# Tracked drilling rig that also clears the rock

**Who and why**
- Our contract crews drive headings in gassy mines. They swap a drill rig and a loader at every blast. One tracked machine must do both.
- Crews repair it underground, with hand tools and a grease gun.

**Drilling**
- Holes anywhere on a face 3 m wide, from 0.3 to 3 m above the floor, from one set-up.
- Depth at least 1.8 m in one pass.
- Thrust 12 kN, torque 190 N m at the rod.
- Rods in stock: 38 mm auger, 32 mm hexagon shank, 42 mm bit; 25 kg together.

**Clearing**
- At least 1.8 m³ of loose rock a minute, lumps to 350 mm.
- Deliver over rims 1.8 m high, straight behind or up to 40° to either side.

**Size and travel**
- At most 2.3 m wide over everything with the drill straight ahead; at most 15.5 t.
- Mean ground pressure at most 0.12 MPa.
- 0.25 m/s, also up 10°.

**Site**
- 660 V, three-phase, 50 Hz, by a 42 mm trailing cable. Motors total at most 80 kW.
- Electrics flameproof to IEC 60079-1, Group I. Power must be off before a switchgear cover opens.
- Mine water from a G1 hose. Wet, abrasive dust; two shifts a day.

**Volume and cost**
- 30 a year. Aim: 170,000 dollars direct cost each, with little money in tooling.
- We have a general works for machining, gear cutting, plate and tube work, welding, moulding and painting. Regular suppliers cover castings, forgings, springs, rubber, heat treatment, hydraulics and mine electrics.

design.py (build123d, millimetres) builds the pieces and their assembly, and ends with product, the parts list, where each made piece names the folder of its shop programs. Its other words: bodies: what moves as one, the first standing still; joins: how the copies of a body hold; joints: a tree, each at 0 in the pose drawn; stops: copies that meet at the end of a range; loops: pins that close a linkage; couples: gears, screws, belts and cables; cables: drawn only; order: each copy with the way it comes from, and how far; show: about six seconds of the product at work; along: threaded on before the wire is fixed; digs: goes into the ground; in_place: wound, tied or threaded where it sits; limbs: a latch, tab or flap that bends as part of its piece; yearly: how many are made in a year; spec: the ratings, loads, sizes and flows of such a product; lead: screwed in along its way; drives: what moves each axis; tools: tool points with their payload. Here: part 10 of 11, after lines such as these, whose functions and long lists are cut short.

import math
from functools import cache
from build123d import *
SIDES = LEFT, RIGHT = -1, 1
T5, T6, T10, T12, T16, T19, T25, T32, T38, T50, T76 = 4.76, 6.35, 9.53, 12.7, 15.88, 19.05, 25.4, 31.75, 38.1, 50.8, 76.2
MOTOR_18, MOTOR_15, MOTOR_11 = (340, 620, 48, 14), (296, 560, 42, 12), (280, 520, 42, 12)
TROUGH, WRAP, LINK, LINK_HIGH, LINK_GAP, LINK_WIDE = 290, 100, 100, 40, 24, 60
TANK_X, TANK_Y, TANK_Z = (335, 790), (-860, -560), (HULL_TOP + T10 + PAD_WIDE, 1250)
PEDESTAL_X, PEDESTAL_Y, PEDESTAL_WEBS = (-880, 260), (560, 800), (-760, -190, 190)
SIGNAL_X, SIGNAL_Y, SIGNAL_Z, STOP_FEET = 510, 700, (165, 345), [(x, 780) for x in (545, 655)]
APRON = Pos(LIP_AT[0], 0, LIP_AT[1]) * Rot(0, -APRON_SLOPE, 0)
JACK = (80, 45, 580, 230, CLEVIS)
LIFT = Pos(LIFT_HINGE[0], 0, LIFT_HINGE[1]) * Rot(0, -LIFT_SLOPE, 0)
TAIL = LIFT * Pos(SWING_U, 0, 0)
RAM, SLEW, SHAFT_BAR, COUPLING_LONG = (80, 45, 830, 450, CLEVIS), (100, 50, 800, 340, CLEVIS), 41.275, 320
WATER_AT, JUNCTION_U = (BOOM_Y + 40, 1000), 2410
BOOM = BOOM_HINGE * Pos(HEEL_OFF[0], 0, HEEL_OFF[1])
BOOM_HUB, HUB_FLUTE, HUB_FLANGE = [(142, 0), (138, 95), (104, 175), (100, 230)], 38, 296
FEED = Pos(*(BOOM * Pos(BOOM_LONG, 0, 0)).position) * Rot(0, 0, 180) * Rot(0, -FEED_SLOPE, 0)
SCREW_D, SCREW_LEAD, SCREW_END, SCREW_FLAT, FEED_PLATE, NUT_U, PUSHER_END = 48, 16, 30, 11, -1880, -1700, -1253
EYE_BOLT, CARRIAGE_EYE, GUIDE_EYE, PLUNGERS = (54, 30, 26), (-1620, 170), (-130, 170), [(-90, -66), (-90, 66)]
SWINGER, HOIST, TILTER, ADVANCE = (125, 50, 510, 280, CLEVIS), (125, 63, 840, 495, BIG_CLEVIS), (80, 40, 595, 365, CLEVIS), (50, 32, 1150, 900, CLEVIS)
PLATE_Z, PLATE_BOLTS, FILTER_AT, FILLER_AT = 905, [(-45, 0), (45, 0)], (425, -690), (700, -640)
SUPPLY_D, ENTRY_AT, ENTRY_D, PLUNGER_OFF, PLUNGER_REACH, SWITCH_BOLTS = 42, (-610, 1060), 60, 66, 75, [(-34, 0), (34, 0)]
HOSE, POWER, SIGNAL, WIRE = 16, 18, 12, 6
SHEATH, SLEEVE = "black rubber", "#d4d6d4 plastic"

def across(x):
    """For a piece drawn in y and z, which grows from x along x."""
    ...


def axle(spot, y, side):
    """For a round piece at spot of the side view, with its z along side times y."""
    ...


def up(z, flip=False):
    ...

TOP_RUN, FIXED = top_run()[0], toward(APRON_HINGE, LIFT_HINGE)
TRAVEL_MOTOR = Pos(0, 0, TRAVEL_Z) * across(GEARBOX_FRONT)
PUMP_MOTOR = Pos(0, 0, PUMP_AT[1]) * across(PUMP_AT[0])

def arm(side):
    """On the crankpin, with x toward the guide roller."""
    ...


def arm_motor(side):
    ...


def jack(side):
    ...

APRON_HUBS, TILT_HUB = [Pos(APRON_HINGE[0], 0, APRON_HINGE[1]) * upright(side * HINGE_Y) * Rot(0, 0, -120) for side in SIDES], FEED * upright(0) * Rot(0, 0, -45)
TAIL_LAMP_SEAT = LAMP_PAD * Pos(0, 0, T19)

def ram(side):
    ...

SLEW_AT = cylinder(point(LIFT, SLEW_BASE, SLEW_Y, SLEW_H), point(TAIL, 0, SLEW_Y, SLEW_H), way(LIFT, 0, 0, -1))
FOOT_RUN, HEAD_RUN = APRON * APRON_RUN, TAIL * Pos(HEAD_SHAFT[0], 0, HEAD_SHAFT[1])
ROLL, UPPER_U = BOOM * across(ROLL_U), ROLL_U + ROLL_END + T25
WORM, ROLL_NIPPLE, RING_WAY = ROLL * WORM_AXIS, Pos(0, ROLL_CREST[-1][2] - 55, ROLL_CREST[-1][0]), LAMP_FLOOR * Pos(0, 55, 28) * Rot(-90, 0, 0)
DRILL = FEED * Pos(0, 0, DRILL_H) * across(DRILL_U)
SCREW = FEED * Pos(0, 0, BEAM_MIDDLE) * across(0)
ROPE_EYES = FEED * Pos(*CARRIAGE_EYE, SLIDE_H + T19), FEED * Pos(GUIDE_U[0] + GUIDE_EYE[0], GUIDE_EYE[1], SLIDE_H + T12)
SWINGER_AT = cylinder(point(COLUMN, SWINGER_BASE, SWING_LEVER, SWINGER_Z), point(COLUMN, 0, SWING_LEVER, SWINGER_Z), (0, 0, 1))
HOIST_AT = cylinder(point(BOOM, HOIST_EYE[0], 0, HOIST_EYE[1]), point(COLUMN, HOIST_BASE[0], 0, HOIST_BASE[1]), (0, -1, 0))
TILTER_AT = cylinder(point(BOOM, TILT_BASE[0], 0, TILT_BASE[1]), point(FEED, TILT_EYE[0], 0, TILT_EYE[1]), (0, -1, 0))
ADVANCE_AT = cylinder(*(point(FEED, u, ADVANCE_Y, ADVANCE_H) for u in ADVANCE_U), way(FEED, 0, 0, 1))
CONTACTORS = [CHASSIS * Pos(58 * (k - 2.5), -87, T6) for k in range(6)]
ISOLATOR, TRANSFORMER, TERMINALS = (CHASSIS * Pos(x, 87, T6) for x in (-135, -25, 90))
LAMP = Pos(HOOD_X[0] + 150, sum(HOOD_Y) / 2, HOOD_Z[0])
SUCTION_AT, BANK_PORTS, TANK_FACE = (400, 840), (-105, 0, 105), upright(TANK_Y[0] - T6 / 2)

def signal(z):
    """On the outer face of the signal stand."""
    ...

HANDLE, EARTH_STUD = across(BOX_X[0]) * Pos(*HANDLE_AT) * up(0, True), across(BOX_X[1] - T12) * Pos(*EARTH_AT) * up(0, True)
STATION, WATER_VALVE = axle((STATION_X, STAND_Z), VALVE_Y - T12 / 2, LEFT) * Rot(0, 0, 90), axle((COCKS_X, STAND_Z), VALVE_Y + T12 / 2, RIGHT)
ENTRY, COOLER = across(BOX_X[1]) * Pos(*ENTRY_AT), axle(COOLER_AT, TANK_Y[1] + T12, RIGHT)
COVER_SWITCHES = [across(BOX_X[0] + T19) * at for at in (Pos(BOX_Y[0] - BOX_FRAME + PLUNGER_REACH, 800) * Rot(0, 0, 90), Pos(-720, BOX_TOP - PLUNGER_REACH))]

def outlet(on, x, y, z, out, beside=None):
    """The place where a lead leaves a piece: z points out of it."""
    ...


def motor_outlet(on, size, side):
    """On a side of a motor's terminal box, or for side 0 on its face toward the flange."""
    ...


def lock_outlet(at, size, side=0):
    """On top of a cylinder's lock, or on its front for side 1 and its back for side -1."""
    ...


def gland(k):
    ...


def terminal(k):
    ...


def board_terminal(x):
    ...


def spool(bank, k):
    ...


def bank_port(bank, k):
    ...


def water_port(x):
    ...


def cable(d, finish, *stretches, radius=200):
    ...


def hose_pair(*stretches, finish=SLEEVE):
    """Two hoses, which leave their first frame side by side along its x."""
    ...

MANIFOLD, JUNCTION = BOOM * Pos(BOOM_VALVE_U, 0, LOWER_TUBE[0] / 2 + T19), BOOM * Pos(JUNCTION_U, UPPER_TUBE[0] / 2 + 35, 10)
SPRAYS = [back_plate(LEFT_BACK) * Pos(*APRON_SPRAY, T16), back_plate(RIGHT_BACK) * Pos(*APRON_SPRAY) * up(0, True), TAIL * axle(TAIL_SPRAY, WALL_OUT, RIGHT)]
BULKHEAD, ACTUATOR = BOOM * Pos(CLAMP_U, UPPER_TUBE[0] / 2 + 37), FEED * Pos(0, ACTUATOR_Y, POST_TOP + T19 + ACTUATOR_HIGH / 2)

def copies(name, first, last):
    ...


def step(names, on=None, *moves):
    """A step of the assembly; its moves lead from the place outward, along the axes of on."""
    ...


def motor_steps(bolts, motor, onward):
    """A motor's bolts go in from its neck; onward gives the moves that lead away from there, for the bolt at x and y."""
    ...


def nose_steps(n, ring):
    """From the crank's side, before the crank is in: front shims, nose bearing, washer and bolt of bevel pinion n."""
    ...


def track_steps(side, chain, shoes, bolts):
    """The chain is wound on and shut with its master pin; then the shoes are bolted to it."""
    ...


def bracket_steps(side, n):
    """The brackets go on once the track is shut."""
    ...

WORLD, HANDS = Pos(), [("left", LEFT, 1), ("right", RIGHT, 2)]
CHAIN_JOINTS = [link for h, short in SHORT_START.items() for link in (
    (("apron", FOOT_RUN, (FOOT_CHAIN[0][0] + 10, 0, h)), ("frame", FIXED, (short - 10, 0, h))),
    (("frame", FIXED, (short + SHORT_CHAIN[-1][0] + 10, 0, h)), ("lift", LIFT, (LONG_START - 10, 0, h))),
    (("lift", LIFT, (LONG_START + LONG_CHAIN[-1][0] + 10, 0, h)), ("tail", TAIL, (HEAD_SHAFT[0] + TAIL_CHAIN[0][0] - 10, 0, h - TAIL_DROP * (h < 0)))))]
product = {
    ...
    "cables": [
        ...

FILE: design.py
        cable(POWER, SHEATH, ("frame", CONTACTORS[0] * Pos(0, -48, 95), 0, 55), ("frame", WORLD, (-515, -750, 955)), ("frame", gland(8), -35, 394),
              ("frame", WORLD, (-240, -525, 1005), (-255, 95, 640), (-610, 50, 575), (-875, 5, 595)), ("apron", APRON, (1510, 280, -520)),
              ("apron", motor_outlet(arm_motor(RIGHT), MOTOR_15, 1), 100, 0)),
        cable(POWER, SHEATH, ("frame", CONTACTORS[2] * Pos(0, -48, 95), 0, 230), ("frame", gland(5), -15, 144),
              ("frame", WORLD, (-80, -420, 820), (-40, 380, 820), (-40, 535, 955), (-40, 730, 1030), (-50, 735, 1950)), ("boom", BOOM, (-60, -60, 145), (500, -50, 140)),
              ("boom", outlet(MANIFOLD, -68, -42, 30, (-1, 0, 0)), 90, 0)),
        # Lamps, horn and control stations
        cable(SIGNAL, SHEATH, ("frame", terminal(0), 0, 115), ("frame", WORLD, (-790, -760, 950)), ("frame", gland(-1), -50, 100),
              ("frame", WORLD, (-1020, -540, 1185), (-865, -490, 1230)), ("frame", outlet(LAMP, 25, 0, 120, (1, 0, 0)), 40, 0)),
        cable(SIGNAL, SHEATH, ("frame", terminal(2), 0, 150), ("frame", gland(10), -75, 110), ("frame", WORLD, (-190, -660, 1245)), ("frame", outlet(STATION, 0, 95, 32, (0, 1, 0)), 60, 0), radius=50),
        cable(SIGNAL, SHEATH, ("frame", terminal(4), 0, 50), ("frame", gland(6), -50, 100), ("frame", WORLD, (-190, -425, 960), (-390, -430, 1025)),
              ("lift", LIFT, (315, -195, -255), (1300, -202, -213), (2260, -202, -222)), ("tail", TAIL, (-40, -40, -200), (200, -105, -240), (470, -190, -217), (470, -420, -217)),
              ("tail", outlet(TAIL_LAMP_SEAT, -55, 0, 28, (-1, 0, 0)), 365, 0)),
        cable(SIGNAL, SHEATH, ("frame", terminal(6), 0, 55), ("frame", gland(9), -95, 95),
              ("frame", WORLD, (-180, -520, 1070), (-90, -300, 790), (-70, 380, 790), (-60, 540, 990), (-45, 705, 1020), (-40, 705, 1920)),
              ("boom", BOOM, (-65, -90, 125), (420, -135, 60), (1200, -130, -90), (1420, -260, -230)), ("boom", ROLL * RING_WAY, 170, 0), radius=50),
        cable(SIGNAL, SHEATH, ("frame", terminal(8), 0, 75), ("frame", WORLD, (-370, -670, 895)), ("frame", gland(3), -50, 100),
              ("frame", WORLD, (-205, -405, 825), (345, 400, 870), (420, 740, 890)), ("frame", outlet(signal(SIGNAL_Z[1]), -40, 0, 35, (-1, 0, 0)), 105, 0)),
        cable(SIGNAL, SHEATH, ("frame", terminal(10), 0, 235), ("frame", WORLD, (-465, -775, 835)), ("frame", gland(0), -50, 85),
              ("frame", WORLD, (-35, -230, 905), (415, 430, 760), (445, 710, 830)), ("frame", outlet(signal(SIGNAL_Z[0]), -40, 0, 30, (-1, 0, 0)), 90, 0)),
        # In the box
        cable(WIRE, SHEATH, ("frame", ISOLATOR * Pos(-30, -50, 135), 0, 25), ("frame", CONTACTORS[0] * Pos(-17, 48, 95), 65, 0), radius=25),
        cable(WIRE, SHEATH, ("frame", CONTACTORS[0] * Pos(0, 48, 95), 0, 22), ("frame", CONTACTORS[1] * Pos(-17, 48, 95), 22, 0), radius=25),
        cable(WIRE, SHEATH, ("frame", CONTACTORS[1] * Pos(0, 48, 95), 0, 22), ("frame", CONTACTORS[2] * Pos(-17, 48, 95), 22, 0), radius=25),
        cable(WIRE, SHEATH, ("frame", CONTACTORS[2] * Pos(0, 48, 95), 0, 22), ("frame", CONTACTORS[3] * Pos(-17, 48, 95), 22, 0), radius=25),
        cable(WIRE, SHEATH, ("frame", CONTACTORS[3] * Pos(0, 48, 95), 0, 22), ("frame", CONTACTORS[4] * Pos(-17, 48, 95), 22, 0), radius=25),
        cable(WIRE, SHEATH, ("frame", CONTACTORS[4] * Pos(0, 48, 95), 0, 22), ("frame", CONTACTORS[5] * Pos(-17, 48, 95), 22, 0), radius=25),
        cable(WIRE, SHEATH, ("frame", ISOLATOR * Pos(30, -50, 135), 0, 25), ("frame", TRANSFORMER * Pos(-42, -30, 60), 100, 0), radius=25),
        cable(WIRE, SHEATH, ("frame", TRANSFORMER * Pos(42, 30, 60), 0, 25), ("frame", TERMINALS * Pos(-31.5, 18, 50), 35, 0), radius=25),
        cable(WIRE, SHEATH, ("frame", TRANSFORMER * Pos(42, -30, 60), 0, 60), ("frame", board_terminal(-35.5), 120, 0), radius=25),
        cable(WIRE, SHEATH, ("frame", board_terminal(-21.5), 0, 65), ("frame", TERMINALS * Pos(31.5, 18, 50), 30, 0), radius=25),
        cable(WIRE, SHEATH, ("frame", board_terminal(21.5), 0, 65), ("frame", TERMINALS * Pos(49.5, 18, 50), 30, 0), radius=25),
        cable(WIRE, SHEATH, ("frame", board_terminal(35.5), 0, 130), ("frame", CONTACTORS[5] * Pos(17, 48, 95), 35, 0), radius=25),
        cable(WIRE, SHEATH, ("frame", TERMINALS * Pos(13.5, 18, 50), 0, 110), ("frame", CONTACTORS[3] * Pos(17, 48, 95), 60, 0), radius=25),
        # The pilot loop: terminal strip, isolator, hatch switch, lid switch, and back
        cable(WIRE, SHEATH, ("frame", TERMINALS * Pos(-49.5, 18, 50), 0, 125), ("frame", ISOLATOR * Pos(30, 50, 135), 40, 0), radius=25),
        cable(WIRE, SHEATH, ("frame", ISOLATOR * Pos(-30, 50, 135), 0, 85), ("frame", outlet(COVER_SWITCHES[1], -10, -35, 60, (0, -1, 0)), 30, 0), radius=25),
        cable(WIRE, SHEATH, ("frame", outlet(COVER_SWITCHES[1], -10, -35, 30, (0, -1, 0)), 0, 80), ("frame", outlet(COVER_SWITCHES[0], 20, 0, 60, (1, 0, 0)), 80, 0), radius=25),
        cable(WIRE, SHEATH, ("frame", outlet(COVER_SWITCHES[0], 0, 0, PLUNGER_OFF + 14, (0, 0, 1)), 0, 60), ("frame", TERMINALS * Pos(-22.5, 18, 50), 190, 0), radius=25),
        # Earth: the supply's core to the stud, and on to the strip's earth terminals
        cable(WIRE, "#b7c22a plastic", ("frame", ENTRY * Pos(-17, 0), 10, -80), ("frame", EARTH_STUD, 68, 28), radius=25),
        cable(WIRE, "#b7c22a plastic", ("frame", EARTH_STUD, 28, 130), ("frame", TERMINALS * Pos(-4.5, 18, 50), 105, 0), radius=25),

        # Tank, pump and valves
        cable(40, SHEATH, ("frame", axle(SUCTION_AT, TANK_Y[1] + 30, RIGHT), 0, 170), ("frame", WORLD, (330, -360, 520)), ("frame", outlet(PUMP_MOTOR, -60, 0, 195, (-1, 0, 0)), 220, 0)),
        cable(24, SLEEVE, ("frame", outlet(PUMP_MOTOR, 0, 70, 195, (0, 1, 0)), 0, 400), ("frame", bank_port(0, 2), 260, 0)),
        cable(24, SLEEVE, ("frame", bank_port(0, 0), 0, 100), ("frame", bank_port(1, 0), 100, 0)),
        cable(24, SLEEVE, ("frame", bank_port(1, 2), 0, 95), ("frame", WORLD, (-150, -545, 1150), (-160, -680, 1380), (105, -750, 1485)),
              ("frame", outlet(Pos(*FILTER_AT, TANK_Z[1]), -45, 0, 23, (-1, 0, 0)), 90, 0)),
        # Jacks, rams, tail swing and steering
        *hose_pair(("frame", spool(0, 0), 0, 58), ("frame", WORLD, (694, -325, 802), (-200, -200, 620), (-620, -50, 550), (-900, 90, 540)),
              ("left jack barrel", lock_outlet(jack(LEFT), JACK), 190, 0)),
        *hose_pair(("left jack barrel", lock_outlet(jack(LEFT), JACK, 1), 0, 60), ("right jack barrel", lock_outlet(jack(RIGHT), JACK, 1), 60, 0)),
        *hose_pair(("frame", spool(0, 1), 0, 58), ("frame", WORLD, (-9, -285, 802), (200, -205, 795)), ("left ram barrel", lock_outlet(ram(LEFT), RAM), 100, 0)),
        *hose_pair(("left ram barrel", lock_outlet(ram(LEFT), RAM, 1), 0, 60), ("right ram barrel", lock_outlet(ram(RIGHT), RAM, 1), 60, 0)),
        *hose_pair(("frame", spool(0, 2), 0, 53), ("frame", WORLD, (8, -25, 767), (-10, 300, 800)), ("lift", LIFT, (500, 310, -290), (1350, 400, -260)),
              ("slew barrel", lock_outlet(SLEW_AT, SLEW), 80, 0)),
        cable(HOSE, SLEEVE, ("frame", spool(0, 3) * Pos(9, 0), 0, 68), ("frame", WORLD, (129, -326, 872), (900, -51, 670)), ("frame", outlet(WORLD, 1130, -51, 665, (-1, 0, 0)), 120, 0)),
        cable(HOSE, SLEEVE, ("frame", spool(0, 4) * Pos(9, 0), 0, 73), ("frame", WORLD, (291, 83, 1002), (900, -17, 680)), ("frame", outlet(WORLD, 1130, -17, 665, (-1, 0, 0)), 120, 0)),
        cable(HOSE, SLEEVE, ("frame", spool(0, 5) * Pos(9, 0), 0, 48), ("frame", WORLD, (298, -193, 732), (900, 27, 685)), ("frame", outlet(WORLD, 1130, 17, 665, (-1, 0, 0)), 120, 0)),
        cable(HOSE, SLEEVE, ("frame", spool(0, 6) * Pos(9, 0), 0, 58), ("frame", WORLD, (300, 21, 762), (885, 56, 690)), ("frame", outlet(WORLD, 1130, 51, 665, (-1, 0, 0)), 125, 0)),
        # Boom
        *hose_pair(("frame", spool(1, 0), 0, 68), ("frame", WORLD, (214, -525, 1012), (-35, -330, 865), (20, 380, 865), (20, 510, 1100), (60, 720, 1130), (60, 730, 1590)),
              ("swinger barrel", lock_outlet([SWINGER_AT[0] * Rot(-90, 0, 0)], SWINGER), 85, 0)),
        cable(48, SLEEVE, ("frame", bank_port(1, 1), 0, 150), ("frame", WORLD, (110, -410, 830), (145, 305, 810), (90, 520, 960), (85, 665, 1025), (115, 595, 1860), (-470, 690, 1875)),
              ("boom", BOOM, (90, -25, 140)), ("boom", outlet(MANIFOLD, -68, 0, 50, (-1, 0, 0)), 225, 0), radius=350),
        *hose_pair(("boom", outlet(MANIFOLD, -20, -55, 60, (0, -1, 0), (1, 0, 0)), 0, 210), ("boom", BOOM, (880, -200, -300)), ("hoist barrel", lock_outlet(HOIST_AT, HOIST), 115, 0)),
        *hose_pair(("boom", outlet(MANIFOLD, 0, 55, 105, (0, 1, 0), (1, 0, 0)), 0, 120), ("boom", BOOM, (1150, 330, 190)), ("boom", outlet(WORM, 0, -60, 400, (0, -1, 0)), 90, 0)),
        # The sleeve carries oil, water and the drill's cable over the roll joint
        cable(45, SLEEVE, ("boom", outlet(MANIFOLD, 68, 20, 60, (1, 0, 0)), 0, 160), ("boom", BOOM, (1135, 200, 0), (1080, 190, -700), (1400, 200, -1115)),
              ("upper boom", BOOM, (1900, 170, -1050), (2310, 155, -395)), ("upper boom", outlet(JUNCTION, 0, 0, -45, (0, 0, -1)), 140, 0), radius=900),
        cable(POWER, SHEATH, ("boom", outlet(MANIFOLD, 68, 20, 60, (1, 0, 0)), 0, 160), ("boom", BOOM, (1135, 200, 0), (1080, 190, -700), (1400, 200, -1115)),
              ("upper boom", BOOM, (1900, 170, -1050), (2310, 155, -395)), ("upper boom", outlet(JUNCTION, 0, 0, -45, (0, 0, -1)), 140, 0), radius=900),
        cable(24, SLEEVE, ("upper boom", outlet(JUNCTION, -40, -15, 28, (-1, 0, 0)), 0, 90), ("upper boom", BOOM, (2150, 72, 70), (2000, 35, 120), (1870, 5, 200)),
              ("upper boom", outlet(BOOM, UPPER_U + 25, 0, BOOM_HUB[0][0] - 2, (1, 0, 1)), 80, 0), radius=300),
        *hose_pair(("upper boom", outlet(JUNCTION, 0, 0, 45, (0, 0, 1), (1, 0, 0)), 0, 165), ("tilter barrel", lock_outlet(TILTER_AT, TILTER, -1), 35, 0)),
        cable(36, SLEEVE, ("upper boom", outlet(JUNCTION, 40, -10, -22, (1, 0, 0)), 0, 110), ("upper boom", BOOM, (2725, 65, -90)),
              ("upper boom", outlet(BULKHEAD, -45, -8, -75, (-1, 0, 0)), 110, 0), radius=400),
        # Loops to the feed
        cable(HOSE, SHEATH, ("upper boom", outlet(BULKHEAD, 45, 0, -265, (1, 0, 0)), 0, 65), ("post", FEED, (110, 120, -385), (200, 150, -130)),
              ("post", outlet(ACTUATOR, 160, 0, -57, (0, 0, -1)), 215, 0), radius=500),
        cable(HOSE, SHEATH, ("upper boom", outlet(BULKHEAD, 45, 0, -215, (1, 0, 0)), 0, 30), ("post", FEED, (55, 170, -370), (120, 170, -20)),
              ("post", outlet(ACTUATOR, 75, 42, -60, (0, 0, -1)), 120, 0), radius=500),
        cable(HOSE, SHEATH, ("upper boom", outlet(BULKHEAD, 45, 0, -100, (1, 0, 0)), 0, 70), ("upper boom", FEED, (55, 50, -275), (145, -60, -600)),
              ("cradle", FEED, (400, -45, -380), (245, -160, 290)), ("cradle", outlet(ADVANCE_AT[0], 470, 0, 0, (0, -1, 0)), 50, 32), radius=500),
        cable(HOSE, SHEATH, ("upper boom", outlet(BULKHEAD, 45, 0, -150, (1, 0, 0)), 0, 70), ("upper boom", FEED, (275, 80, -230)), ("cradle", FEED, (320, -95, -25), (-35, -340, 200)),
              ("cradle", lock_outlet(ADVANCE_AT, ADVANCE), 80, 0), radius=500),
        *hose_pair(("upper boom", outlet(BULKHEAD, 45, 8, -45, (1, 0, 0), (0, 1, 0)), 0, 90), ("upper boom", FEED, (60, 70, -130)),
              ("beam", FEED, (360, -60, -155), (460, -135, 380), (435, -120, 560), (100, -82, 560), (-2175, -82, 560), (-2230, 0, 480)),
              ("beam", outlet(SCREW * up(FEED_PLATE), 0, -44, -165, (0, -1, 0), (1, 0, 0)), 75, 0), finish=SHEATH),
        # Water: union, oil cooler, water valve; from there to the drill, and to the sprays at the tail's end and on the apron
        cable(24, SLEEVE, ("frame", across(PEDESTAL_WEBS[2] + T19) * Pos(*WATER_AT) * up(-10, True), 0, 75), ("frame", WORLD, (110, 520, 1060), (200, 300, 900), (600, -200, 880)),
              ("frame", COOLER * Pos(20, 0, 40), 150, 0)),
        cable(24, SLEEVE, ("frame", COOLER * Pos(-20, 0, 40), 0, 80), ("frame", WORLD, (330, -440, 950)), ("frame", water_port(28), 150, 0)),
        cable(32, SLEEVE, ("frame", water_port(0), 0, 150), ("frame", WORLD, (190, -380, 880), (120, 330, 880), (-10, 520, 1100), (-10, 690, 1130), (-10, 665, 1300), (-10, 550, 1840)),
              ("boom", BOOM, (-270, 190, -35), (385, 195, -380), (760, 200, -60)), ("boom", outlet(MANIFOLD, -45, 55, 30, (0, 1, 0)), 120, 0), radius=600),
        cable(SIGNAL, SLEEVE, ("frame", water_port(-28), 0, 120), ("frame", WORLD, (60, -440, 960), (-330, -440, 1000)),
              ("lift", LIFT, (315, -245, -262), (1300, -236, -228), (2260, -236, -230)), ("tail", TAIL, (10, -80, -226), (290, -130, -226), (900, 150, -260), (2300, 380, -230), (2700, 420, 180)),
              ("tail", SPRAYS[2], 110, 26)),
        cable(SIGNAL, SLEEVE, ("frame", outlet(WATER_VALVE, -42, 27, 24, (-1, 0, 0)), 0, 100), ("frame", WORLD, (-150, -520, 1215), (-920, -530, 1270), (-1020, -560, 1020)),
              ("apron", WORLD, (-1130, -770, 1080)), ("apron", SPRAYS[0], 190, 26)),
        cable(SIGNAL, SLEEVE, ("frame", outlet(WATER_VALVE, -42, 27, 36, (-1, 0, 0)), 0, 60), ("frame", WORLD, (0, -440, 880), (-40, 400, 780), (-110, 520, 790), (-700, 520, 800), (-1150, 600, 1050)), ("apron", SPRAYS[1], 120, 26)),
        # The drill's hose and cable come back through the deep loop, which is their slack for the feed
        cable(32, SLEEVE, ("upper boom", outlet(JUNCTION, 15, 35, 5, (0, 3, -2)), 0, 110), ("upper boom", BOOM, (2360, 225, -415), (1950, 240, -1070)),
              ("boom", BOOM, (1450, 270, -1130), (1130, 260, -715), (1185, 270, -15)), ("boom", BOOM, (1270, 50, 280)), ("carriage", FEED, (-1795, -320, 555), (-1560, -310, 835)),
              ("carriage", outlet(DRILL, -130, 0, 490, (-1, 0, 0)), 85, 0), radius=900),
        cable(POWER, SLEEVE, ("upper boom", outlet(JUNCTION, -22, 35, -25, (0, 3, -2)), 0, 60), ("upper boom", BOOM, (2335, 195, -405), (1925, 210, -1060)),
              ("boom", BOOM, (1425, 240, -1125), (1105, 230, -710), (1160, 240, -10)), ("boom", BOOM, (1290, 85, 285)),
              ("carriage", FEED, (-1480, 190, 420), (-1640, 195, 430), (-1990, 200, 415)), ("carriage", outlet(DRILL, 172, -110, -160, (0, -1, 0)), 45, 0), radius=900),
        # The drag rope of the middle guide, from eye to eye
        cable(WIRE, "steel", ("carriage", ROPE_EYES[0], (EYE_BOLT[0] / 2, 0, EYE_BOLT[2])), ("middle guide", ROPE_EYES[1], (-EYE_BOLT[0] / 2, 0, EYE_BOLT[2]))),
        *(cable(LINK_GAP - 2, "blackened steel", *ends) for ends in CHAIN_JOINTS),
    ],
    "order": [
        step(["Hull floor-1"]),
        step(["Hull wall-1"], WORLD, (0, -10, 0)),
        step(["Hull wall-2"], WORLD, (0, 10, 0)),
        step(["Hull front-1"], WORLD, (-460, 0, 0)),
        step(["Hull bulkhead-1"], WORLD, (0, 0, 1070)),
        step(["Hull rear-1"], WORLD, (120, 0, 0)),
        step(["Hull deck-1"], WORLD, (0, 0, 610)),
        step(["Cheek-1", "Cheek-2"], WORLD, (0, 0, 720)),
        step(["Fixed pan-1"], WORLD, (0, 0, 480)),
        step(["Fixed floor-1"], WORLD, (0, 0, 280)),
        step(["Knuckle-1"], FIXED, (-300, 0, 0)),
        step(["Cheek liner-1", "Cheek liner-2"], WORLD, (0, 0, 300)),
        step(copies("Fender rib", 1, 4), WORLD, (0, -400, 0)),
        step(["Fender rib-5"], WORLD, (0, 10, 0)),
        step(copies("Pedestal rib", 1, 3), WORLD, (0, 400, 0)),
        step(["Hull knee-1"], WORLD, (46, 0, 0), (0, 0, 1200)),
        step(["Hull knee-2"], WORLD, (0, 0, 1200)),
        step(["Left fender-1"], WORLD, (0, -400, 0)),
        step(["Right fender-1"], WORLD, (0, 400, 0)),
        step(["Fender edge-1"], WORLD, (0, -10, 0)),
        step(["Fender strap-1"], WORLD, (0, -10, 0)),
        step(["Fender edge-2"], WORLD, (0, 10, 0)),
        step(["Fender strap-2"], WORLD, (0, 10, 0)),
        step(["Lamp shelf-1"], WORLD, (0, 0, 100)),
        step(["Lamp hood-1"], WORLD, (0, 0, 90)),
        step(["Eye lug-1", "Eye lug-2"], WORLD, (-420, 0, 0)),
        step(["Ram foot-1", "Ram foot-2"], WORLD, (0, 0, 1360)),
        step(["Pinion cup-1"], WORLD, (0, -450, 0)),
        step(["Drive case-1"], WORLD, (0, -410, 0)),
        step(copies("Track tie", 1, 3), WORLD, (0, -410, 0)),
        {"group": "left track frame", "steps": [
            step(["Track runner-1"]),
            step(["Track frame side-1"], WORLD, (0, -40, 0)),
            step(["Track frame side-2"], WORLD, (0, 40, 0)),
            step(["Track web-1"], WORLD, (-699.2, 0, -33.39)),
            step(["Track web-2"], WORLD, (12.4, 0, -259.7)),
            step(["Track web-3"], WORLD, (319.64, 0, 15.26)),
            step(["Screw block-1"], WORLD, (0, -10, 0)),
            step(["Screw block-2"], WORLD, (0, 10, 0)),
            step(copies("Track boss", 1, 4), WORLD, (0, -80, 0)),
        ]},
        step(["@left track frame"], WORLD, (0, -390, 0)),
        step(["Eye lug-3", "Eye lug-4"], WORLD, (-500, 0, 0)),
        step(["Ram foot-3", "Ram foot-4"], WORLD, (0, 0, 1360)),
        step(["Pinion cup-2"], WORLD, (0, 450, 0)),
        step(["Drive case-2"], WORLD, (0, 410, 0)),
        step(copies("Track tie", 4, 6), WORLD, (0, 410, 0)),
        {"group": "right track frame", "steps": [
            step(["Track runner-2"]),
            step(["Track frame side-3"], WORLD, (0, -40, 0)),
            step(["Track frame side-4"], WORLD, (0, 40, 0)),
            step(["Track web-4"], WORLD, (-699.2, 0, -33.39)),
            step(["Track web-5"], WORLD, (12.4, 0, -259.7)),
            step(["Track web-6"], WORLD, (319.64, 0, 15.26)),
            step(["Screw block-3"], WORLD, (0, -10, 0)),
            step(["Screw block-4"], WORLD, (0, 10, 0)),
            step(copies("Track boss", 5, 8), WORLD, (0, 80, 0)),
        ]},
        step(["@right track frame"], WORLD, (0, 390, 0)),
        step(["Hub spindle-1"], WORLD, (0, 246, 0), (0, 0, 1500)),
        step(copies("Bolt M16x35", 1, 6), WORLD, (0, 53, 0), (0, 0, 1490)),
        step(["Hub spindle-2"], WORLD, (0, -246, 0), (0, 0, 1500)),
        step(copies("Bolt M16x35", 7, 12), WORLD, (0, -53, 0), (0, 0, 1490)),
        step(["Pump motor-1", "Pump rotor-1"], WORLD, (340, 0, 0), (0, 0, 1540)),
        step(["Bolt M12x35-1", "Bolt M12x35-2"], WORLD, (0, 0, 50), (28, 0, 0), (0, 0, 1500)),
        step(["Bolt M12x35-3", "Bolt M12x35-4"], WORLD, (0, 0, 1550)),
        step(copies("Foot shim", 1, 4), WORLD, (0, 0, 1560)),
        {"group": "travel drive", "steps": [
            step(["Travel gearbox-1", "Gearbox input-1", "Clutch hub-1", "Clutch hub-2"]),
            step(["Travel motor-1", "Travel rotor-1"], WORLD, (-120, 0, 0)),
            *motor_steps(copies("Bolt M16x45", 1, 4), TRAVEL_MOTOR, lambda x, y: [(2 * x, 2 * y, 0)]),
        ]},
        step(["@travel drive"], WORLD, (0, 0, 1540)),
        step(copies("Bolt M20x40", 1, 4), WORLD, (0, 0, 1560)),
        step(["Pinion seal-1"], WORLD, (0, -450, 0)),
        {"group": "left pinion", "steps": [
            step(["Drive pinion-1"]),
            step(["Inner ring 32014-1", "Outer ring 32014-1"], WORLD, (0, 200, 0)),
            step(["Inner ring 32009-1"], WORLD, (0, -30, 0)),
        ]},
        step(["@left pinion"], WORLD, (0, -600, 0)),
        {"group": "left hub", "steps": [
            step(["Hub gear-1"]),
            step(["Inner ring 32016-1", "Outer ring 32016-1"], WORLD, (0, 40, 0)),
            step(["Hub spacer-1"], WORLD, (0, -180, 0)),
            step(["Inner ring 32016-2", "Outer ring 32016-2"], WORLD, (0, -40, 0)),
        ]},
        step(["@left hub"], WORLD, (0, -410, 0)),
        step(["End washer-1"], WORLD, (0, -210, 0)),
        step(["Lock washer-1"], WORLD, (0, -200, 0)),
        step(["Bolt M20x40-5"], WORLD, (0, -240, 0)),
        {"group": "left drive cover", "steps": [
            step(["Drive cover-1"]),
            step(["Pinion cap-1"], WORLD, (0, -20, 0)),
            step(["Wheel shim-1"], WORLD, (0, 40, 0)),
            step(["Outer ring 32009-1"], WORLD, (0, 40, 0)),
        ]},
        step(["@left drive cover"], WORLD, (0, -340, 0)),
        step(copies("Bolt M12x35", 5, 13), WORLD, (0, -350, 0)),
        step(["Dowel-1", "Dowel-2"], WORLD, (0, -360, 0)),
        step(["Hub V-ring-1"], WORLD, (0, -330, 0)),
        {"group": "left sprocket", "steps": [
            step(["Track sprocket-1"]),
            step(["Sprocket rim-1"], WORLD, (0, 20, 0)),
            step(["Sprocket rim-2"], WORLD, (0, -20, 0)),
        ]},
        step(["@left sprocket"], WORLD, (0, -290, 0)),
        step(copies("Dowel", 5, 8), WORLD, (0, -290, 0)),
        step(["Hub cap-1"], WORLD, (0, -220, 0)),
        step(["Grease nipple-1"], WORLD, (0, -180, 0)),
        step(copies("Bolt M16x90", 1, 8), WORLD, (0, -300, 0)),
        step(["Pinion seal-2"], WORLD, (0, 450, 0)),
        {"group": "right pinion", "steps": [
            step(["Drive pinion-2"]),
            step(["Inner ring 32014-2", "Outer ring 32014-2"], WORLD, (0, -200, 0)),
            step(["Inner ring 32009-2"], WORLD, (0, 30, 0)),
        ]},
        step(["@right pinion"], WORLD, (0, 600, 0)),
        {"group": "right hub", "steps": [
            step(["Hub gear-2"]),
            step(["Inner ring 32016-3", "Outer ring 32016-3"], WORLD, (0, -40, 0)),
            step(["Hub spacer-2"], WORLD, (0, 180, 0)),
            step(["Inner ring 32016-4", "Outer ring 32016-4"], WORLD, (0, 40, 0)),
        ]},
        step(["@right hub"], WORLD, (0, 410, 0)),
        step(["End washer-2"], WORLD, (0, 210, 0)),
        step(["Lock washer-2"], WORLD, (0, 200, 0)),
        step(["Bolt M20x40-6"], WORLD, (0, 240, 0)),
        {"group": "right drive cover", "steps": [
            step(["Drive cover-2"]),
            step(["Pinion cap-2"], WORLD, (0, 20, 0)),
            step(["Wheel shim-2"], WORLD, (0, -40, 0)),
            step(["Outer ring 32009-2"], WORLD, (0, -40, 0)),
        ]},
        step(["@right drive cover"], WORLD, (0, 340, 0)),
        step(copies("Bolt M12x35", 14, 22), WORLD, (0, 350, 0)),
        step(["Dowel-3", "Dowel-4"], WORLD, (0, 360, 0)),
        step(["Hub V-ring-2"], WORLD, (0, 330, 0)),
        {"group": "right sprocket", "steps": [
            step(["Track sprocket-2"]),
            step(["Sprocket rim-3"], WORLD, (0, -20, 0)),
            step(["Sprocket rim-4"], WORLD, (0, 20, 0)),
        ]},
        step(["@right sprocket"], WORLD, (0, 290, 0)),
        step(copies("Dowel", 9, 12), WORLD, (0, 290, 0)),
        step(["Hub cap-2"], WORLD, (0, 220, 0)),
        step(["Grease nipple-2"], WORLD, (0, 180, 0)),
        step(copies("Bolt M16x90", 9, 16), WORLD, (0, 300, 0)),
        {"group": "left idler", "steps": [
            step(["Idler-1"]),
            step(["Small bush-1"], WORLD, (0, 50, 0)),
            step(["Bush seal-1"], WORLD, (0, 50, 0)),
            step(["Small bush-2"], WORLD, (0, -50, 0)),
            step(["Bush seal-2"], WORLD, (0, -50, 0)),
        ]},
        step(["@left idler"], WORLD, (-260, 0, 0)),
        {"group": "slider 1", "steps": [step(["Idler slider-1"]), step(["Flat pad-1"], WORLD, (40, 0, 0))]},
        step(["@slider 1"], WORLD, (0, -140, 0)),
        {"group": "slider 2", "steps": [step(["Idler slider-2"]), step(["Flat pad-2"], WORLD, (40, 0, 0))]},
        step(["@slider 2"], WORLD, (-230, 0, 0)),
        step(["Large slot washer-1", "Large slot washer-2"], WORLD, (0, -120, 0)),
        step(["Large slot washer-3", "Large slot washer-4"], WORLD, (0, 11, 0), (0, 0, 1600)),
        step(["Bolt M16x45-5", "Bolt M16x45-6"], WORLD, (0, -170, 0)),
        step(["Bolt M16x45-7", "Bolt M16x45-8"], WORLD, (0, 63, 0), (-160, 0, 0)),
        step(["Idler axle-1"], WORLD, (0, -370, 0)),
        step(["Bolt M12x30-1", "Bolt M12x30-2"], WORLD, (0, -140, 0)),
        step(["Grease nipple-3"], WORLD, (0, -120, 0)),
        {"group": "left take-up 1", "steps": [
            step(["Bolt M20x180-1"]),
            step(["Lock nut-1"], WORLD, (-70, 0, 0)),
        ]},
        step(["@left take-up 1"], WORLD, (150, 0, 0), (0, -250, 0)),
        {"group": "left take-up 2", "steps": [
            step(["Bolt M20x180-2"]),
            step(["Lock nut-2"], WORLD, (-70, 0, 0)),
        ]},
        step(["@left take-up 2"], WORLD, (150, 0, 0), (0, 0, -170)),
        {"group": "left roller 1", "steps": [
            step(["Track roller-1"]),
            step(["Small bush-5"], WORLD, (0, 50, 0)),
            step(["Bush seal-5"], WORLD, (0, 50, 0)),
            step(["Small bush-6"], WORLD, (0, -50, 0)),
            step(["Bush seal-6"], WORLD, (0, -50, 0)),
        ]},
        step(["@left roller 1"], WORLD, (0, 0, -190)),
        step(["Roller axle-1"], WORLD, (0, -350, 0)),
        step(["Bolt M12x30-5", "Bolt M12x30-6"], WORLD, (0, -160, 0)),
        step(["Grease nipple-5"], WORLD, (0, -140, 0)),
        {"group": "left roller 2", "steps": [
            step(["Track roller-2"]),
            step(["Small bush-7"], WORLD, (0, 50, 0)),
            step(["Bush seal-7"], WORLD, (0, 50, 0)),
            step(["Small bush-8"], WORLD, (0, -50, 0)),
            step(["Bush seal-8"], WORLD, (0, -50, 0)),
        ]},
        step(["@left roller 2"], WORLD, (0, 0, -210)),
        step(["Roller axle-2"], WORLD, (0, -350, 0)),
        step(["Bolt M12x30-7", "Bolt M12x30-8"], WORLD, (0, -160, 0)),
        step(["Grease nipple-6"], WORLD, (0, -140, 0)),
        {"group": "left roller 3", "steps": [
            step(["Track roller-3"]),
            step(["Small bush-9"], WORLD, (0, 50, 0)),
            step(["Bush seal-9"], WORLD, (0, 50, 0)),
            step(["Small bush-10"], WORLD, (0, -50, 0)),
            step(["Bush seal-10"], WORLD, (0, -50, 0)),
        ]},
        step(["@left roller 3"], WORLD, (0, 0, -210)),
        step(["Roller axle-3"], WORLD, (0, -350, 0)),
        step(["Bolt M12x30-9", "Bolt M12x30-10"], WORLD, (0, -160, 0)),
        step(["Grease nipple-7"], WORLD, (0, -140, 0)),
        {"group": "left roller 4", "steps": [
            step(["Track roller-4"]),
            step(["Small bush-11"], WORLD, (0, 50, 0)),
            step(["Bush seal-11"], WORLD, (0, 50, 0)),
            step(["Small bush-12"], WORLD, (0, -50, 0)),
            step(["Bush seal-12"], WORLD, (0, -50, 0)),
        ]},
        step(["@left roller 4"], WORLD, (0, 0, -210)),
        step(["Roller axle-4"], WORLD, (0, -350, 0)),
        step(["Bolt M12x30-11", "Bolt M12x30-12"], WORLD, (0, -160, 0)),
        step(["Grease nipple-8"], WORLD, (0, -140, 0)),
        {"group": "left roller 5", "steps": [
            step(["Track roller-5"]),
            step(["Small bush-13"], WORLD, (0, 50, 0)),
            step(["Bush seal-13"], WORLD, (0, 50, 0)),
            step(["Small bush-14"], WORLD, (0, -50, 0)),
            step(["Bush seal-14"], WORLD, (0, -50, 0)),
        ]},
        step(["@left roller 5"], WORLD, (0, 0, -210)),
        step(["Roller axle-5"], WORLD, (0, -350, 0)),
        step(["Bolt M12x30-13", "Bolt M12x30-14"], WORLD, (0, -160, 0)),
        step(["Grease nipple-9"], WORLD, (0, -140, 0)),
        *track_steps(LEFT, "Track chain-1", copies("Track shoe", 1, 45), copies("Bolt M16x35", 13, 102)),
        *bracket_steps(LEFT, 1),
        {"group": "right idler", "steps": [
            step(["Idler-2"]),
            step(["Small bush-3"], WORLD, (0, -50, 0)),
            step(["Bush seal-3"], WORLD, (0, -50, 0)),
            step(["Small bush-4"], WORLD, (0, 50, 0)),
            step(["Bush seal-4"], WORLD, (0, 50, 0)),
        ]},
        step(["@right idler"], WORLD, (-380, 0, 0)),
        {"group": "slider 3", "steps": [step(["Idler slider-3"]), step(["Flat pad-3"], WORLD, (40, 0, 0))]},
        step(["@slider 3"], WORLD, (-330, 0, 0)),
        {"group": "slider 4", "steps": [step(["Idler slider-4"]), step(["Flat pad-4"], WORLD, (40, 0, 0))]},
        step(["@slider 4"], WORLD, (0, 140, 0)),
        step(["Large slot washer-5", "Large slot washer-6"], WORLD, (0, -11, 0), (0, 0, 1600)),
        step(["Large slot washer-7", "Large slot washer-8"], WORLD, (0, 120, 0)),
        step(["Bolt M16x45-9", "Bolt M16x45-10"], WORLD, (0, -63, 0), (-260, 0, 0)),
        step(["Bolt M16x45-11", "Bolt M16x45-12"], WORLD, (0, 170, 0)),
        step(["Idler axle-2"], WORLD, (0, 370, 0)),
        step(["Bolt M12x30-3", "Bolt M12x30-4"], WORLD, (0, 140, 0)),
        step(["Grease nipple-4"], WORLD, (0, 120, 0)),
        {"group": "right take-up 1", "steps": [
            step(["Bolt M20x180-3"]),
            step(["Lock nut-3"], WORLD, (-70, 0, 0)),
        ]},
        step(["@right take-up 1"], WORLD, (150, 0, 0), (0, 0, -270)),
        {"group": "right take-up 2", "steps": [
            step(["Bolt M20x180-4"]),
            step(["Lock nut-4"], WORLD, (-70, 0, 0)),
        ]},
        step(["@right take-up 2"], WORLD, (150, 0, 0), (0, 250, 0)),
        {"group": "right roller 1", "steps": [
            step(["Track roller-6"]),
            step(["Small bush-15"], WORLD, (0, -50, 0)),
            step(["Bush seal-15"], WORLD, (0, -50, 0)),
            step(["Small bush-16"], WORLD, (0, 50, 0)),
            step(["Bush seal-16"], WORLD, (0, 50, 0)),
        ]},
        step(["@right roller 1"], WORLD, (0, 0, -300)),
        step(["Roller axle-6"], WORLD, (0, 350, 0)),
        step(["Bolt M12x30-15", "Bolt M12x30-16"], WORLD, (0, 160, 0)),
        step(["Grease nipple-10"], WORLD, (0, 140, 0)),
        {"group": "right roller 2", "steps": [
            step(["Track roller-7"]),
            step(["Small bush-17"], WORLD, (0, -50, 0)),
            step(["Bush seal-17"], WORLD, (0, -50, 0)),
            step(["Small bush-18"], WORLD, (0, 50, 0)),
            step(["Bush seal-18"], WORLD, (0, 50, 0)),
        ]},
        step(["@right roller 2"], WORLD, (0, 0, -300)),
        step(["Roller axle-7"], WORLD, (0, 350, 0)),
        step(["Bolt M12x30-17", "Bolt M12x30-18"], WORLD, (0, 160, 0)),
        step(["Grease nipple-11"], WORLD, (0, 140, 0)),
        {"group": "right roller 3", "steps": [
            step(["Track roller-8"]),
            step(["Small bush-19"], WORLD, (0, -50, 0)),
            step(["Bush seal-19"], WORLD, (0, -50, 0)),
            step(["Small bush-20"], WORLD, (0, 50, 0)),
            step(["Bush seal-20"], WORLD, (0, 50, 0)),
        ]},
        step(["@right roller 3"], WORLD, (0, 0, -300)),
        step(["Roller axle-8"], WORLD, (0, 350, 0)),
        step(["Bolt M12x30-19", "Bolt M12x30-20"], WORLD, (0, 160, 0)),
        step(["Grease nipple-12"], WORLD, (0, 140, 0)),
        {"group": "right roller 4", "steps": [
            step(["Track roller-9"]),
            step(["Small bush-21"], WORLD, (0, -50, 0)),
            step(["Bush seal-21"], WORLD, (0, -50, 0)),
            step(["Small bush-22"], WORLD, (0, 50, 0)),
            step(["Bush seal-22"], WORLD, (0, 50, 0)),
        ]},
        step(["@right roller 4"], WORLD, (0, 0, -300)),
        step(["Roller axle-9"], WORLD, (0, 350, 0)),
        step(["Bolt M12x30-21", "Bolt M12x30-22"], WORLD, (0, 160, 0)),
        step(["Grease nipple-13"], WORLD, (0, 140, 0)),
        {"group": "right roller 5", "steps": [
            step(["Track roller-10"]),
            step(["Small bush-23"], WORLD, (0, -50, 0)),
            step(["Bush seal-23"], WORLD, (0, -50, 0)),
            step(["Small bush-24"], WORLD, (0, 50, 0)),
            step(["Bush seal-24"], WORLD, (0, 50, 0)),
        ]},
        step(["@right roller 5"], WORLD, (0, 0, -300)),
        step(["Roller axle-10"], WORLD, (0, 350, 0)),
        step(["Bolt M12x30-23", "Bolt M12x30-24"], WORLD, (0, 160, 0)),
        step(["Grease nipple-14"], WORLD, (0, 140, 0)),
        *track_steps(RIGHT, "Track chain-2", copies("Track shoe", 46, 90), copies("Bolt M16x35", 103, 192)),
        *bracket_steps(RIGHT, 2),
        {"group": "apron", "steps": [
            step(["Deck-1"]),
            step(["Lip-1"], APRON, (-20, 0, 0)),
            step(["Apron wall-1", "Apron wall-2"], APRON, (1670, 0, 0)),
            step(["Apron floor-1"], FOOT_RUN, (0, 0, 750)),
            step(["Apron pan-1"], APRON, (-1390, 0, 0)),
            step(["Boot-1"], FOOT_RUN, (-1, 0, -5), (0, 0, -400)),
            step(["Case back-1"], WORLD, (0, -610, 0)),
            step(["Case back-2"], WORLD, (0, 610, 0)),
            step(["Case top-1"], WORLD, (0, -610, 0)),
            step(["Case top-2"], WORLD, (0, 610, 0)),
            step(["Upper cup-1"], APRON, (0, 0, 790)),
            step(["Timing cup-1"], WORLD, (0, -620, 0)),
            step(["Bearing lug-1", "Bearing lug-2"], APRON, (0, 0, -400)),
            step(["Guide pin-1"], APRON, (0, 0, 510)),
            step(["Upper cup-2"], APRON, (0, 0, 790)),
            step(["Timing cup-2"], WORLD, (0, 620, 0)),
            step(["Bearing lug-3", "Bearing lug-4"], APRON, (0, 0, -400)),
            step(["Guide pin-2"], APRON, (0, 0, 510)),
            step(["Case front-1", "Case front-2"], APRON, (-580, 0, 0)),
            step(["Case side-1"], WORLD, (0, -130, 0)),
            step(["Case side-2"], WORLD, (0, 130, 0)),
            step(["Case bottom-1", "Case bottom-2"], APRON, (-560, 0, 0)),
            step(["Apron side-1"], WORLD, (0, -20, 0)),
            step(["Apron side-2"], WORLD, (0, 20, 0)),
            step(["Apron sole-1"], APRON, (-160, 0, 0)),
            step(["Jack rib-1"], APRON, (0, 0, -620)),
            step(["Hinge arm-1", "Hinge arm-2"], APRON, (1290, 0, 0)),
            step(["Jack lug-1", "Jack lug-2"], APRON, (0, 0, -360)),
            step(["Hinge hub-1"], WORLD, (0, -560, 0)),
            step(["Motor guard-1"], WORLD, (0, -100, 0)),
            step(["Jack lug-3", "Jack lug-4"], APRON, (0, 0, -360)),
            step(["Hinge hub-2"], WORLD, (0, 560, 0)),
            step(["Motor guard-2"], WORLD, (0, 100, 0)),
            step(["Left back plate-1"], APRON, (0, 0, 290)),
            step(["Right back plate-1"], APRON, (0, 0, 340)),
            step(["Apron wing-1"], WORLD, (0, -10, 0)),
            step(["Large bush-1"], WORLD, (0, 39, 0), (0, 0, 380)),
            step(["Large bush-2"], WORLD, (0, -500, 0)),
            step(["Large bush-3"], WORLD, (0, -39, 0), (0, 0, 380)),
            step(["Large bush-4"], WORLD, (0, 490, 0)),
            step(["Grease nipple-35", "Grease nipple-36"], APRON_HUBS[0], (60, 0, 0)),
            step(["Spray nozzle-1"], SPRAYS[0], (0, 0, 30), (0, 300, 0)),
            step(["Spray nozzle-2"], SPRAYS[1], (0, 0, 30), (0, -300, 0)),
            step(["Inner ring 22211-1", "Outer ring 22211-1"], APRON, (0, -140, 0), (0, 0, -300)),
            step(["Pinion spacer-1"], APRON, (0, -90, 0), (0, 0, -300)),
            step(["Shim pack-1"], APRON, (0, -60, 0), (0, 0, -300)),
            step(["Bevel pinion-1"], APRON, (0, -2, 0), (0, 0, -320)),
            step(["Inner ring 22211-2", "Outer ring 22211-2"], APRON, (0, 140, 0), (0, 0, -300)),
            step(["Pinion spacer-2"], APRON, (0, 90, 0), (0, 0, -300)),
            step(["Shim pack-2"], APRON, (0, 60, 0), (0, 0, -300)),
            step(["Bevel pinion-2"], APRON, (0, 2, 0), (0, 0, -320)),
            {"group": "foot roller", "steps": [
                step(["Foot roller-1"]),
                step(["Grease nipple-15"], APRON, (0, 0, 60)),
                step(["Foot bush-1"], WORLD, (0, -50, 0)),
                step(["Bush seal-25"], WORLD, (0, -50, 0)),
                step(["Foot bush-2"], WORLD, (0, 50, 0)),
                step(["Bush seal-26"], WORLD, (0, 50, 0)),
            ]},
            step(["@foot roller"], APRON, (-40, 0, 0), (0, 0, 500)),
            step(["Shaft collar-1", "Shaft collar-2"], APRON, (0, 0, 500)),
            step(["Timing shaft-1"], WORLD, (0, 1410, 0)),
            step(["Set screw-1", "Set screw-2"], APRON, (0, 0, 820)),
            step(["Pinion key-1", "Pinion key-2"], APRON, (0, -140, 0), (0, 0, -300)),
            *nose_steps(1, 1),
            step(["Cap gasket-1"], WORLD, (0, -9, 0), (0, 0, 860)),
            step(["Case cap-1"], APRON, (0, -17, 0), (0, 0, 920)),
            step(["Bolt M8x20-1"], APRON, (0, -39, 0), (0, 0, -280)),
            step(["Bolt M8x20-2"], WORLD, (0, -140, 0)),
            step(["Bolt M8x20-3", "Bolt M8x20-4"], APRON, (0, -39, 0), (0, 0, -330)),
            step(["Grease nipple-16"], WORLD, (0, -120, 0)),
            step(["Bevel pinion-3"], APRON, (-2, 0, 0), (0, 0, -370)),
            {"group": "left reducer", "steps": [
                step(["Arm reducer-1", "Arm reducer output-1", "Arm reducer input-1"]),
                step(["Shim pack-3"], APRON, (-160, 0, 0)),
                step(["Pinion key-5"], APRON, (0, 0, 200)),
                step(["Pinion key-6"], APRON, (0, 0, -200)),
            ]},
            step(["@left reducer"], APRON, (372, 0, 0), (0, 0, -650)),
            step(["Bolt M16x35-193", "Bolt M16x35-194"], APRON, (1300, 0, 0)),
            step(["Bolt M16x35-195"], APRON, (53, 0, 0), (0, 0, -270)),
            step(["Bolt M16x35-196"], APRON, (1300, 0, 0)),
            *nose_steps(3, 2),
            step(["Motor-1", "Motor rotor-1"], APRON, (120, 0, 0), (0, 0, -690)),
            *motor_steps(copies("Bolt M16x45", 29, 32), arm_motor(LEFT), lambda x, y: [(0, y / 3, 0), (800, 0, 0)]),
            step(["Inner ring 32016-5", "Outer ring 32016-5"], APRON, (0, 0, 790)),
            step(["Crank shim-1"], APRON, (0, 0, 790)),

            step(["Spindle seal-1"], APRON, (0, 0, 760)),
            {"group": "left crank", "steps": [
                step(["Crank disc-1"]),
                step(["Crank spindle-1"], APRON, (0, 0, 390)),
                step(["Crankpin-1"], APRON, (0, 0, 130)),
            ]},
            step(["@left crank"], APRON, (0, 0, 980)),
            step(["Bevel wheel-1"], APRON, (0, 0, -220)),
            {"group": "left case cover", "steps": [
                step(["Case cover-1"]),
                step(["Lower cup-1"], APRON, (0, 0, 180)),
            ]},
            step(["@left case cover"], APRON, (0, 0, -220)),
            step(copies("Dowel", 13, 16), APRON, (0, 0, -220)),
            step(copies("Bolt M10x25", 1, 8), APRON, (0, 0, -200)),
            step(["Wheel shim-3"], APRON, (0, 0, -200)),
            step(["Inner ring 32013-1", "Outer ring 32013-1"], APRON, (0, 0, -130)),
            step(["Sunk washer-1"], APRON, (0, 0, -100)),
            step(["Sunk screw-1"], APRON, (0, 0, -120)),
            step(["Cap gasket-3"], APRON, (0, 0, -90)),
            step(["Case cap-3"], APRON, (0, 0, -90)),
            step(copies("Bolt M8x20", 9, 12), APRON, (0, 0, -90)),
            step(["Grease nipple-18"], APRON, (0, 0, -60)),
            step(["Pinion key-3", "Pinion key-4"], APRON, (0, 140, 0), (0, 0, -300)),
            *nose_steps(2, 3),
            step(["Cap gasket-2"], WORLD, (0, 9, 0), (0, 0, 860)),
            step(["Case cap-2"], APRON, (0, 17, 0), (0, 0, 920)),
            step(["Bolt M8x20-5", "Bolt M8x20-6"], APRON, (0, 39, 0), (0, 0, -330)),
            step(["Bolt M8x20-7"], WORLD, (0, 130, 0)),
            step(["Bolt M8x20-8"], APRON, (0, 39, 0), (0, 0, -280)),
            step(["Grease nipple-17"], WORLD, (0, 110, 0)),
            step(["Bevel pinion-4"], APRON, (-2, 0, 0), (0, 0, -380)),
            {"group": "right reducer", "steps": [
                step(["Arm reducer-2", "Arm reducer output-2", "Arm reducer input-2"]),
                step(["Shim pack-4"], APRON, (-160, 0, 0)),
                step(["Pinion key-7"], APRON, (0, 0, 200)),
                step(["Pinion key-8"], APRON, (0, 0, -200)),
            ]},
            step(["@right reducer"], APRON, (372, 0, 0), (0, 0, -650)),
            step(["Bolt M16x35-197"], APRON, (53, 0, 0), (0, 0, -270)),
            step(copies("Bolt M16x35", 198, 200), APRON, (1300, 0, 0)),
            *nose_steps(4, 4),
            step(["Motor-2", "Motor rotor-2"], APRON, (120, 0, 0), (0, 0, -690)),
            *motor_steps(copies("Bolt M16x45", 33, 36), arm_motor(RIGHT), lambda x, y: [(0, y / 3, 0), (800, 0, 0)]),
            step(["Inner ring 32016-6", "Outer ring 32016-6"], APRON, (0, 0, 790)),
            step(["Crank shim-2"], APRON, (0, 0, 790)),
            step(["Spindle seal-2"], APRON, (0, 0, 760)),
            {"group": "right crank", "steps": [
                step(["Crank disc-2"]),
                step(["Crank spindle-2"], APRON, (0, 0, 390)),
                step(["Crankpin-2"], APRON, (0, 0, 170)),
            ]},
            step(["@right crank"], APRON, (0, 0, 980)),
            step(["Bevel wheel-2"], APRON, (0, 0, -220)),
            {"group": "right case cover", "steps": [
                step(["Case cover-2"]),
                step(["Lower cup-2"], APRON, (0, 0, 180)),
            ]},
            step(["@right case cover"], APRON, (0, 0, -220)),
            step(copies("Dowel", 17, 20), APRON, (0, 0, -220)),
            step(copies("Bolt M10x25", 9, 16), APRON, (0, 0, -200)),
            step(["Wheel shim-4"], APRON, (0, 0, -200)),
            step(["Inner ring 32013-2", "Outer ring 32013-2"], APRON, (0, 0, -130)),
            step(["Sunk washer-2"], APRON, (0, 0, -100)),
            step(["Sunk screw-2"], APRON, (0, 0, -120)),
            step(["Cap gasket-4"], APRON, (0, 0, -90)),
            step(["Case cap-4"], APRON, (0, 0, -90)),
            step(copies("Bolt M8x20", 13, 16), APRON, (0, 0, -90)),
            step(["Grease nipple-19"], APRON, (0, 0, -60)),
            {"group": "left guide roller", "steps": [
                step(["Guide roller-1"]),
                step(["Grease nipple-20"], APRON, (60, 0, 0)),
                step(["Small bush-25"], APRON, (0, 0, -80)),
                step(["Bush seal-27"], APRON, (0, 0, -80)),
                step(["Small bush-26"], APRON, (0, 0, 80)),
                step(["Bush seal-28"], APRON, (0, 0, 80)),
            ]},
            step(["@left guide roller"], APRON, (0, 0, 510)),
            step(["Sunk washer-3"], WORLD, (0, -320, 0)),
            step(["Sunk screw-3"], APRON, (0, 0, 430)),
            {"group": "left arm", "steps": [
                step(["Gathering arm-1"]),
                step(["Arm sleeve-1"], APRON, (0, 0, 480)),
                step(["Arm cheek-1"], WORLD, (-97.11, -216.45, -36.31)),
                step(["Arm cheek-2"], APRON, (0, 0, 340)),
                step(["Large bush-5"], APRON, (0, 0, -170)),
                step(["Arm seal-1"], APRON, (0, 0, -170)),
                step(["Large bush-6"], APRON, (0, 0, 320)),
                step(["Arm seal-2"], APRON, (0, 0, 320)),
                step(["Grease nipple-22"], arm(LEFT), (0, -200, 0)),
                step(["Claw-1"], WORLD, (-211.19, 107.99, -78.96)),
                step(["Claw pin-1", "Claw pin-2"], WORLD, (137.57, 306.64, 51.43)),
            ]},
            step(["@left arm"], APRON, (0, 0, 890)),
            step(["Crankpin cap-1"], APRON, (0, 0, 490)),
            step(["Lock washer-3"], APRON, (0, 0, 450)),
            step(["Bolt M20x40-7"], APRON, (0, 0, 490)),
            {"group": "right guide roller", "steps": [
                step(["Guide roller-2"]),
                step(["Grease nipple-21"], APRON, (60, 0, 0)),
                step(["Small bush-27"], APRON, (0, 0, -80)),
                step(["Bush seal-29"], APRON, (0, 0, -80)),
                step(["Small bush-28"], APRON, (0, 0, 80)),
                step(["Bush seal-30"], APRON, (0, 0, 80)),
            ]},
            step(["@right guide roller"], APRON, (0, 0, 510)),
            step(["Sunk washer-4"], WORLD, (0, 310, 0)),
            step(["Sunk screw-4"], APRON, (0, 0, 430)),
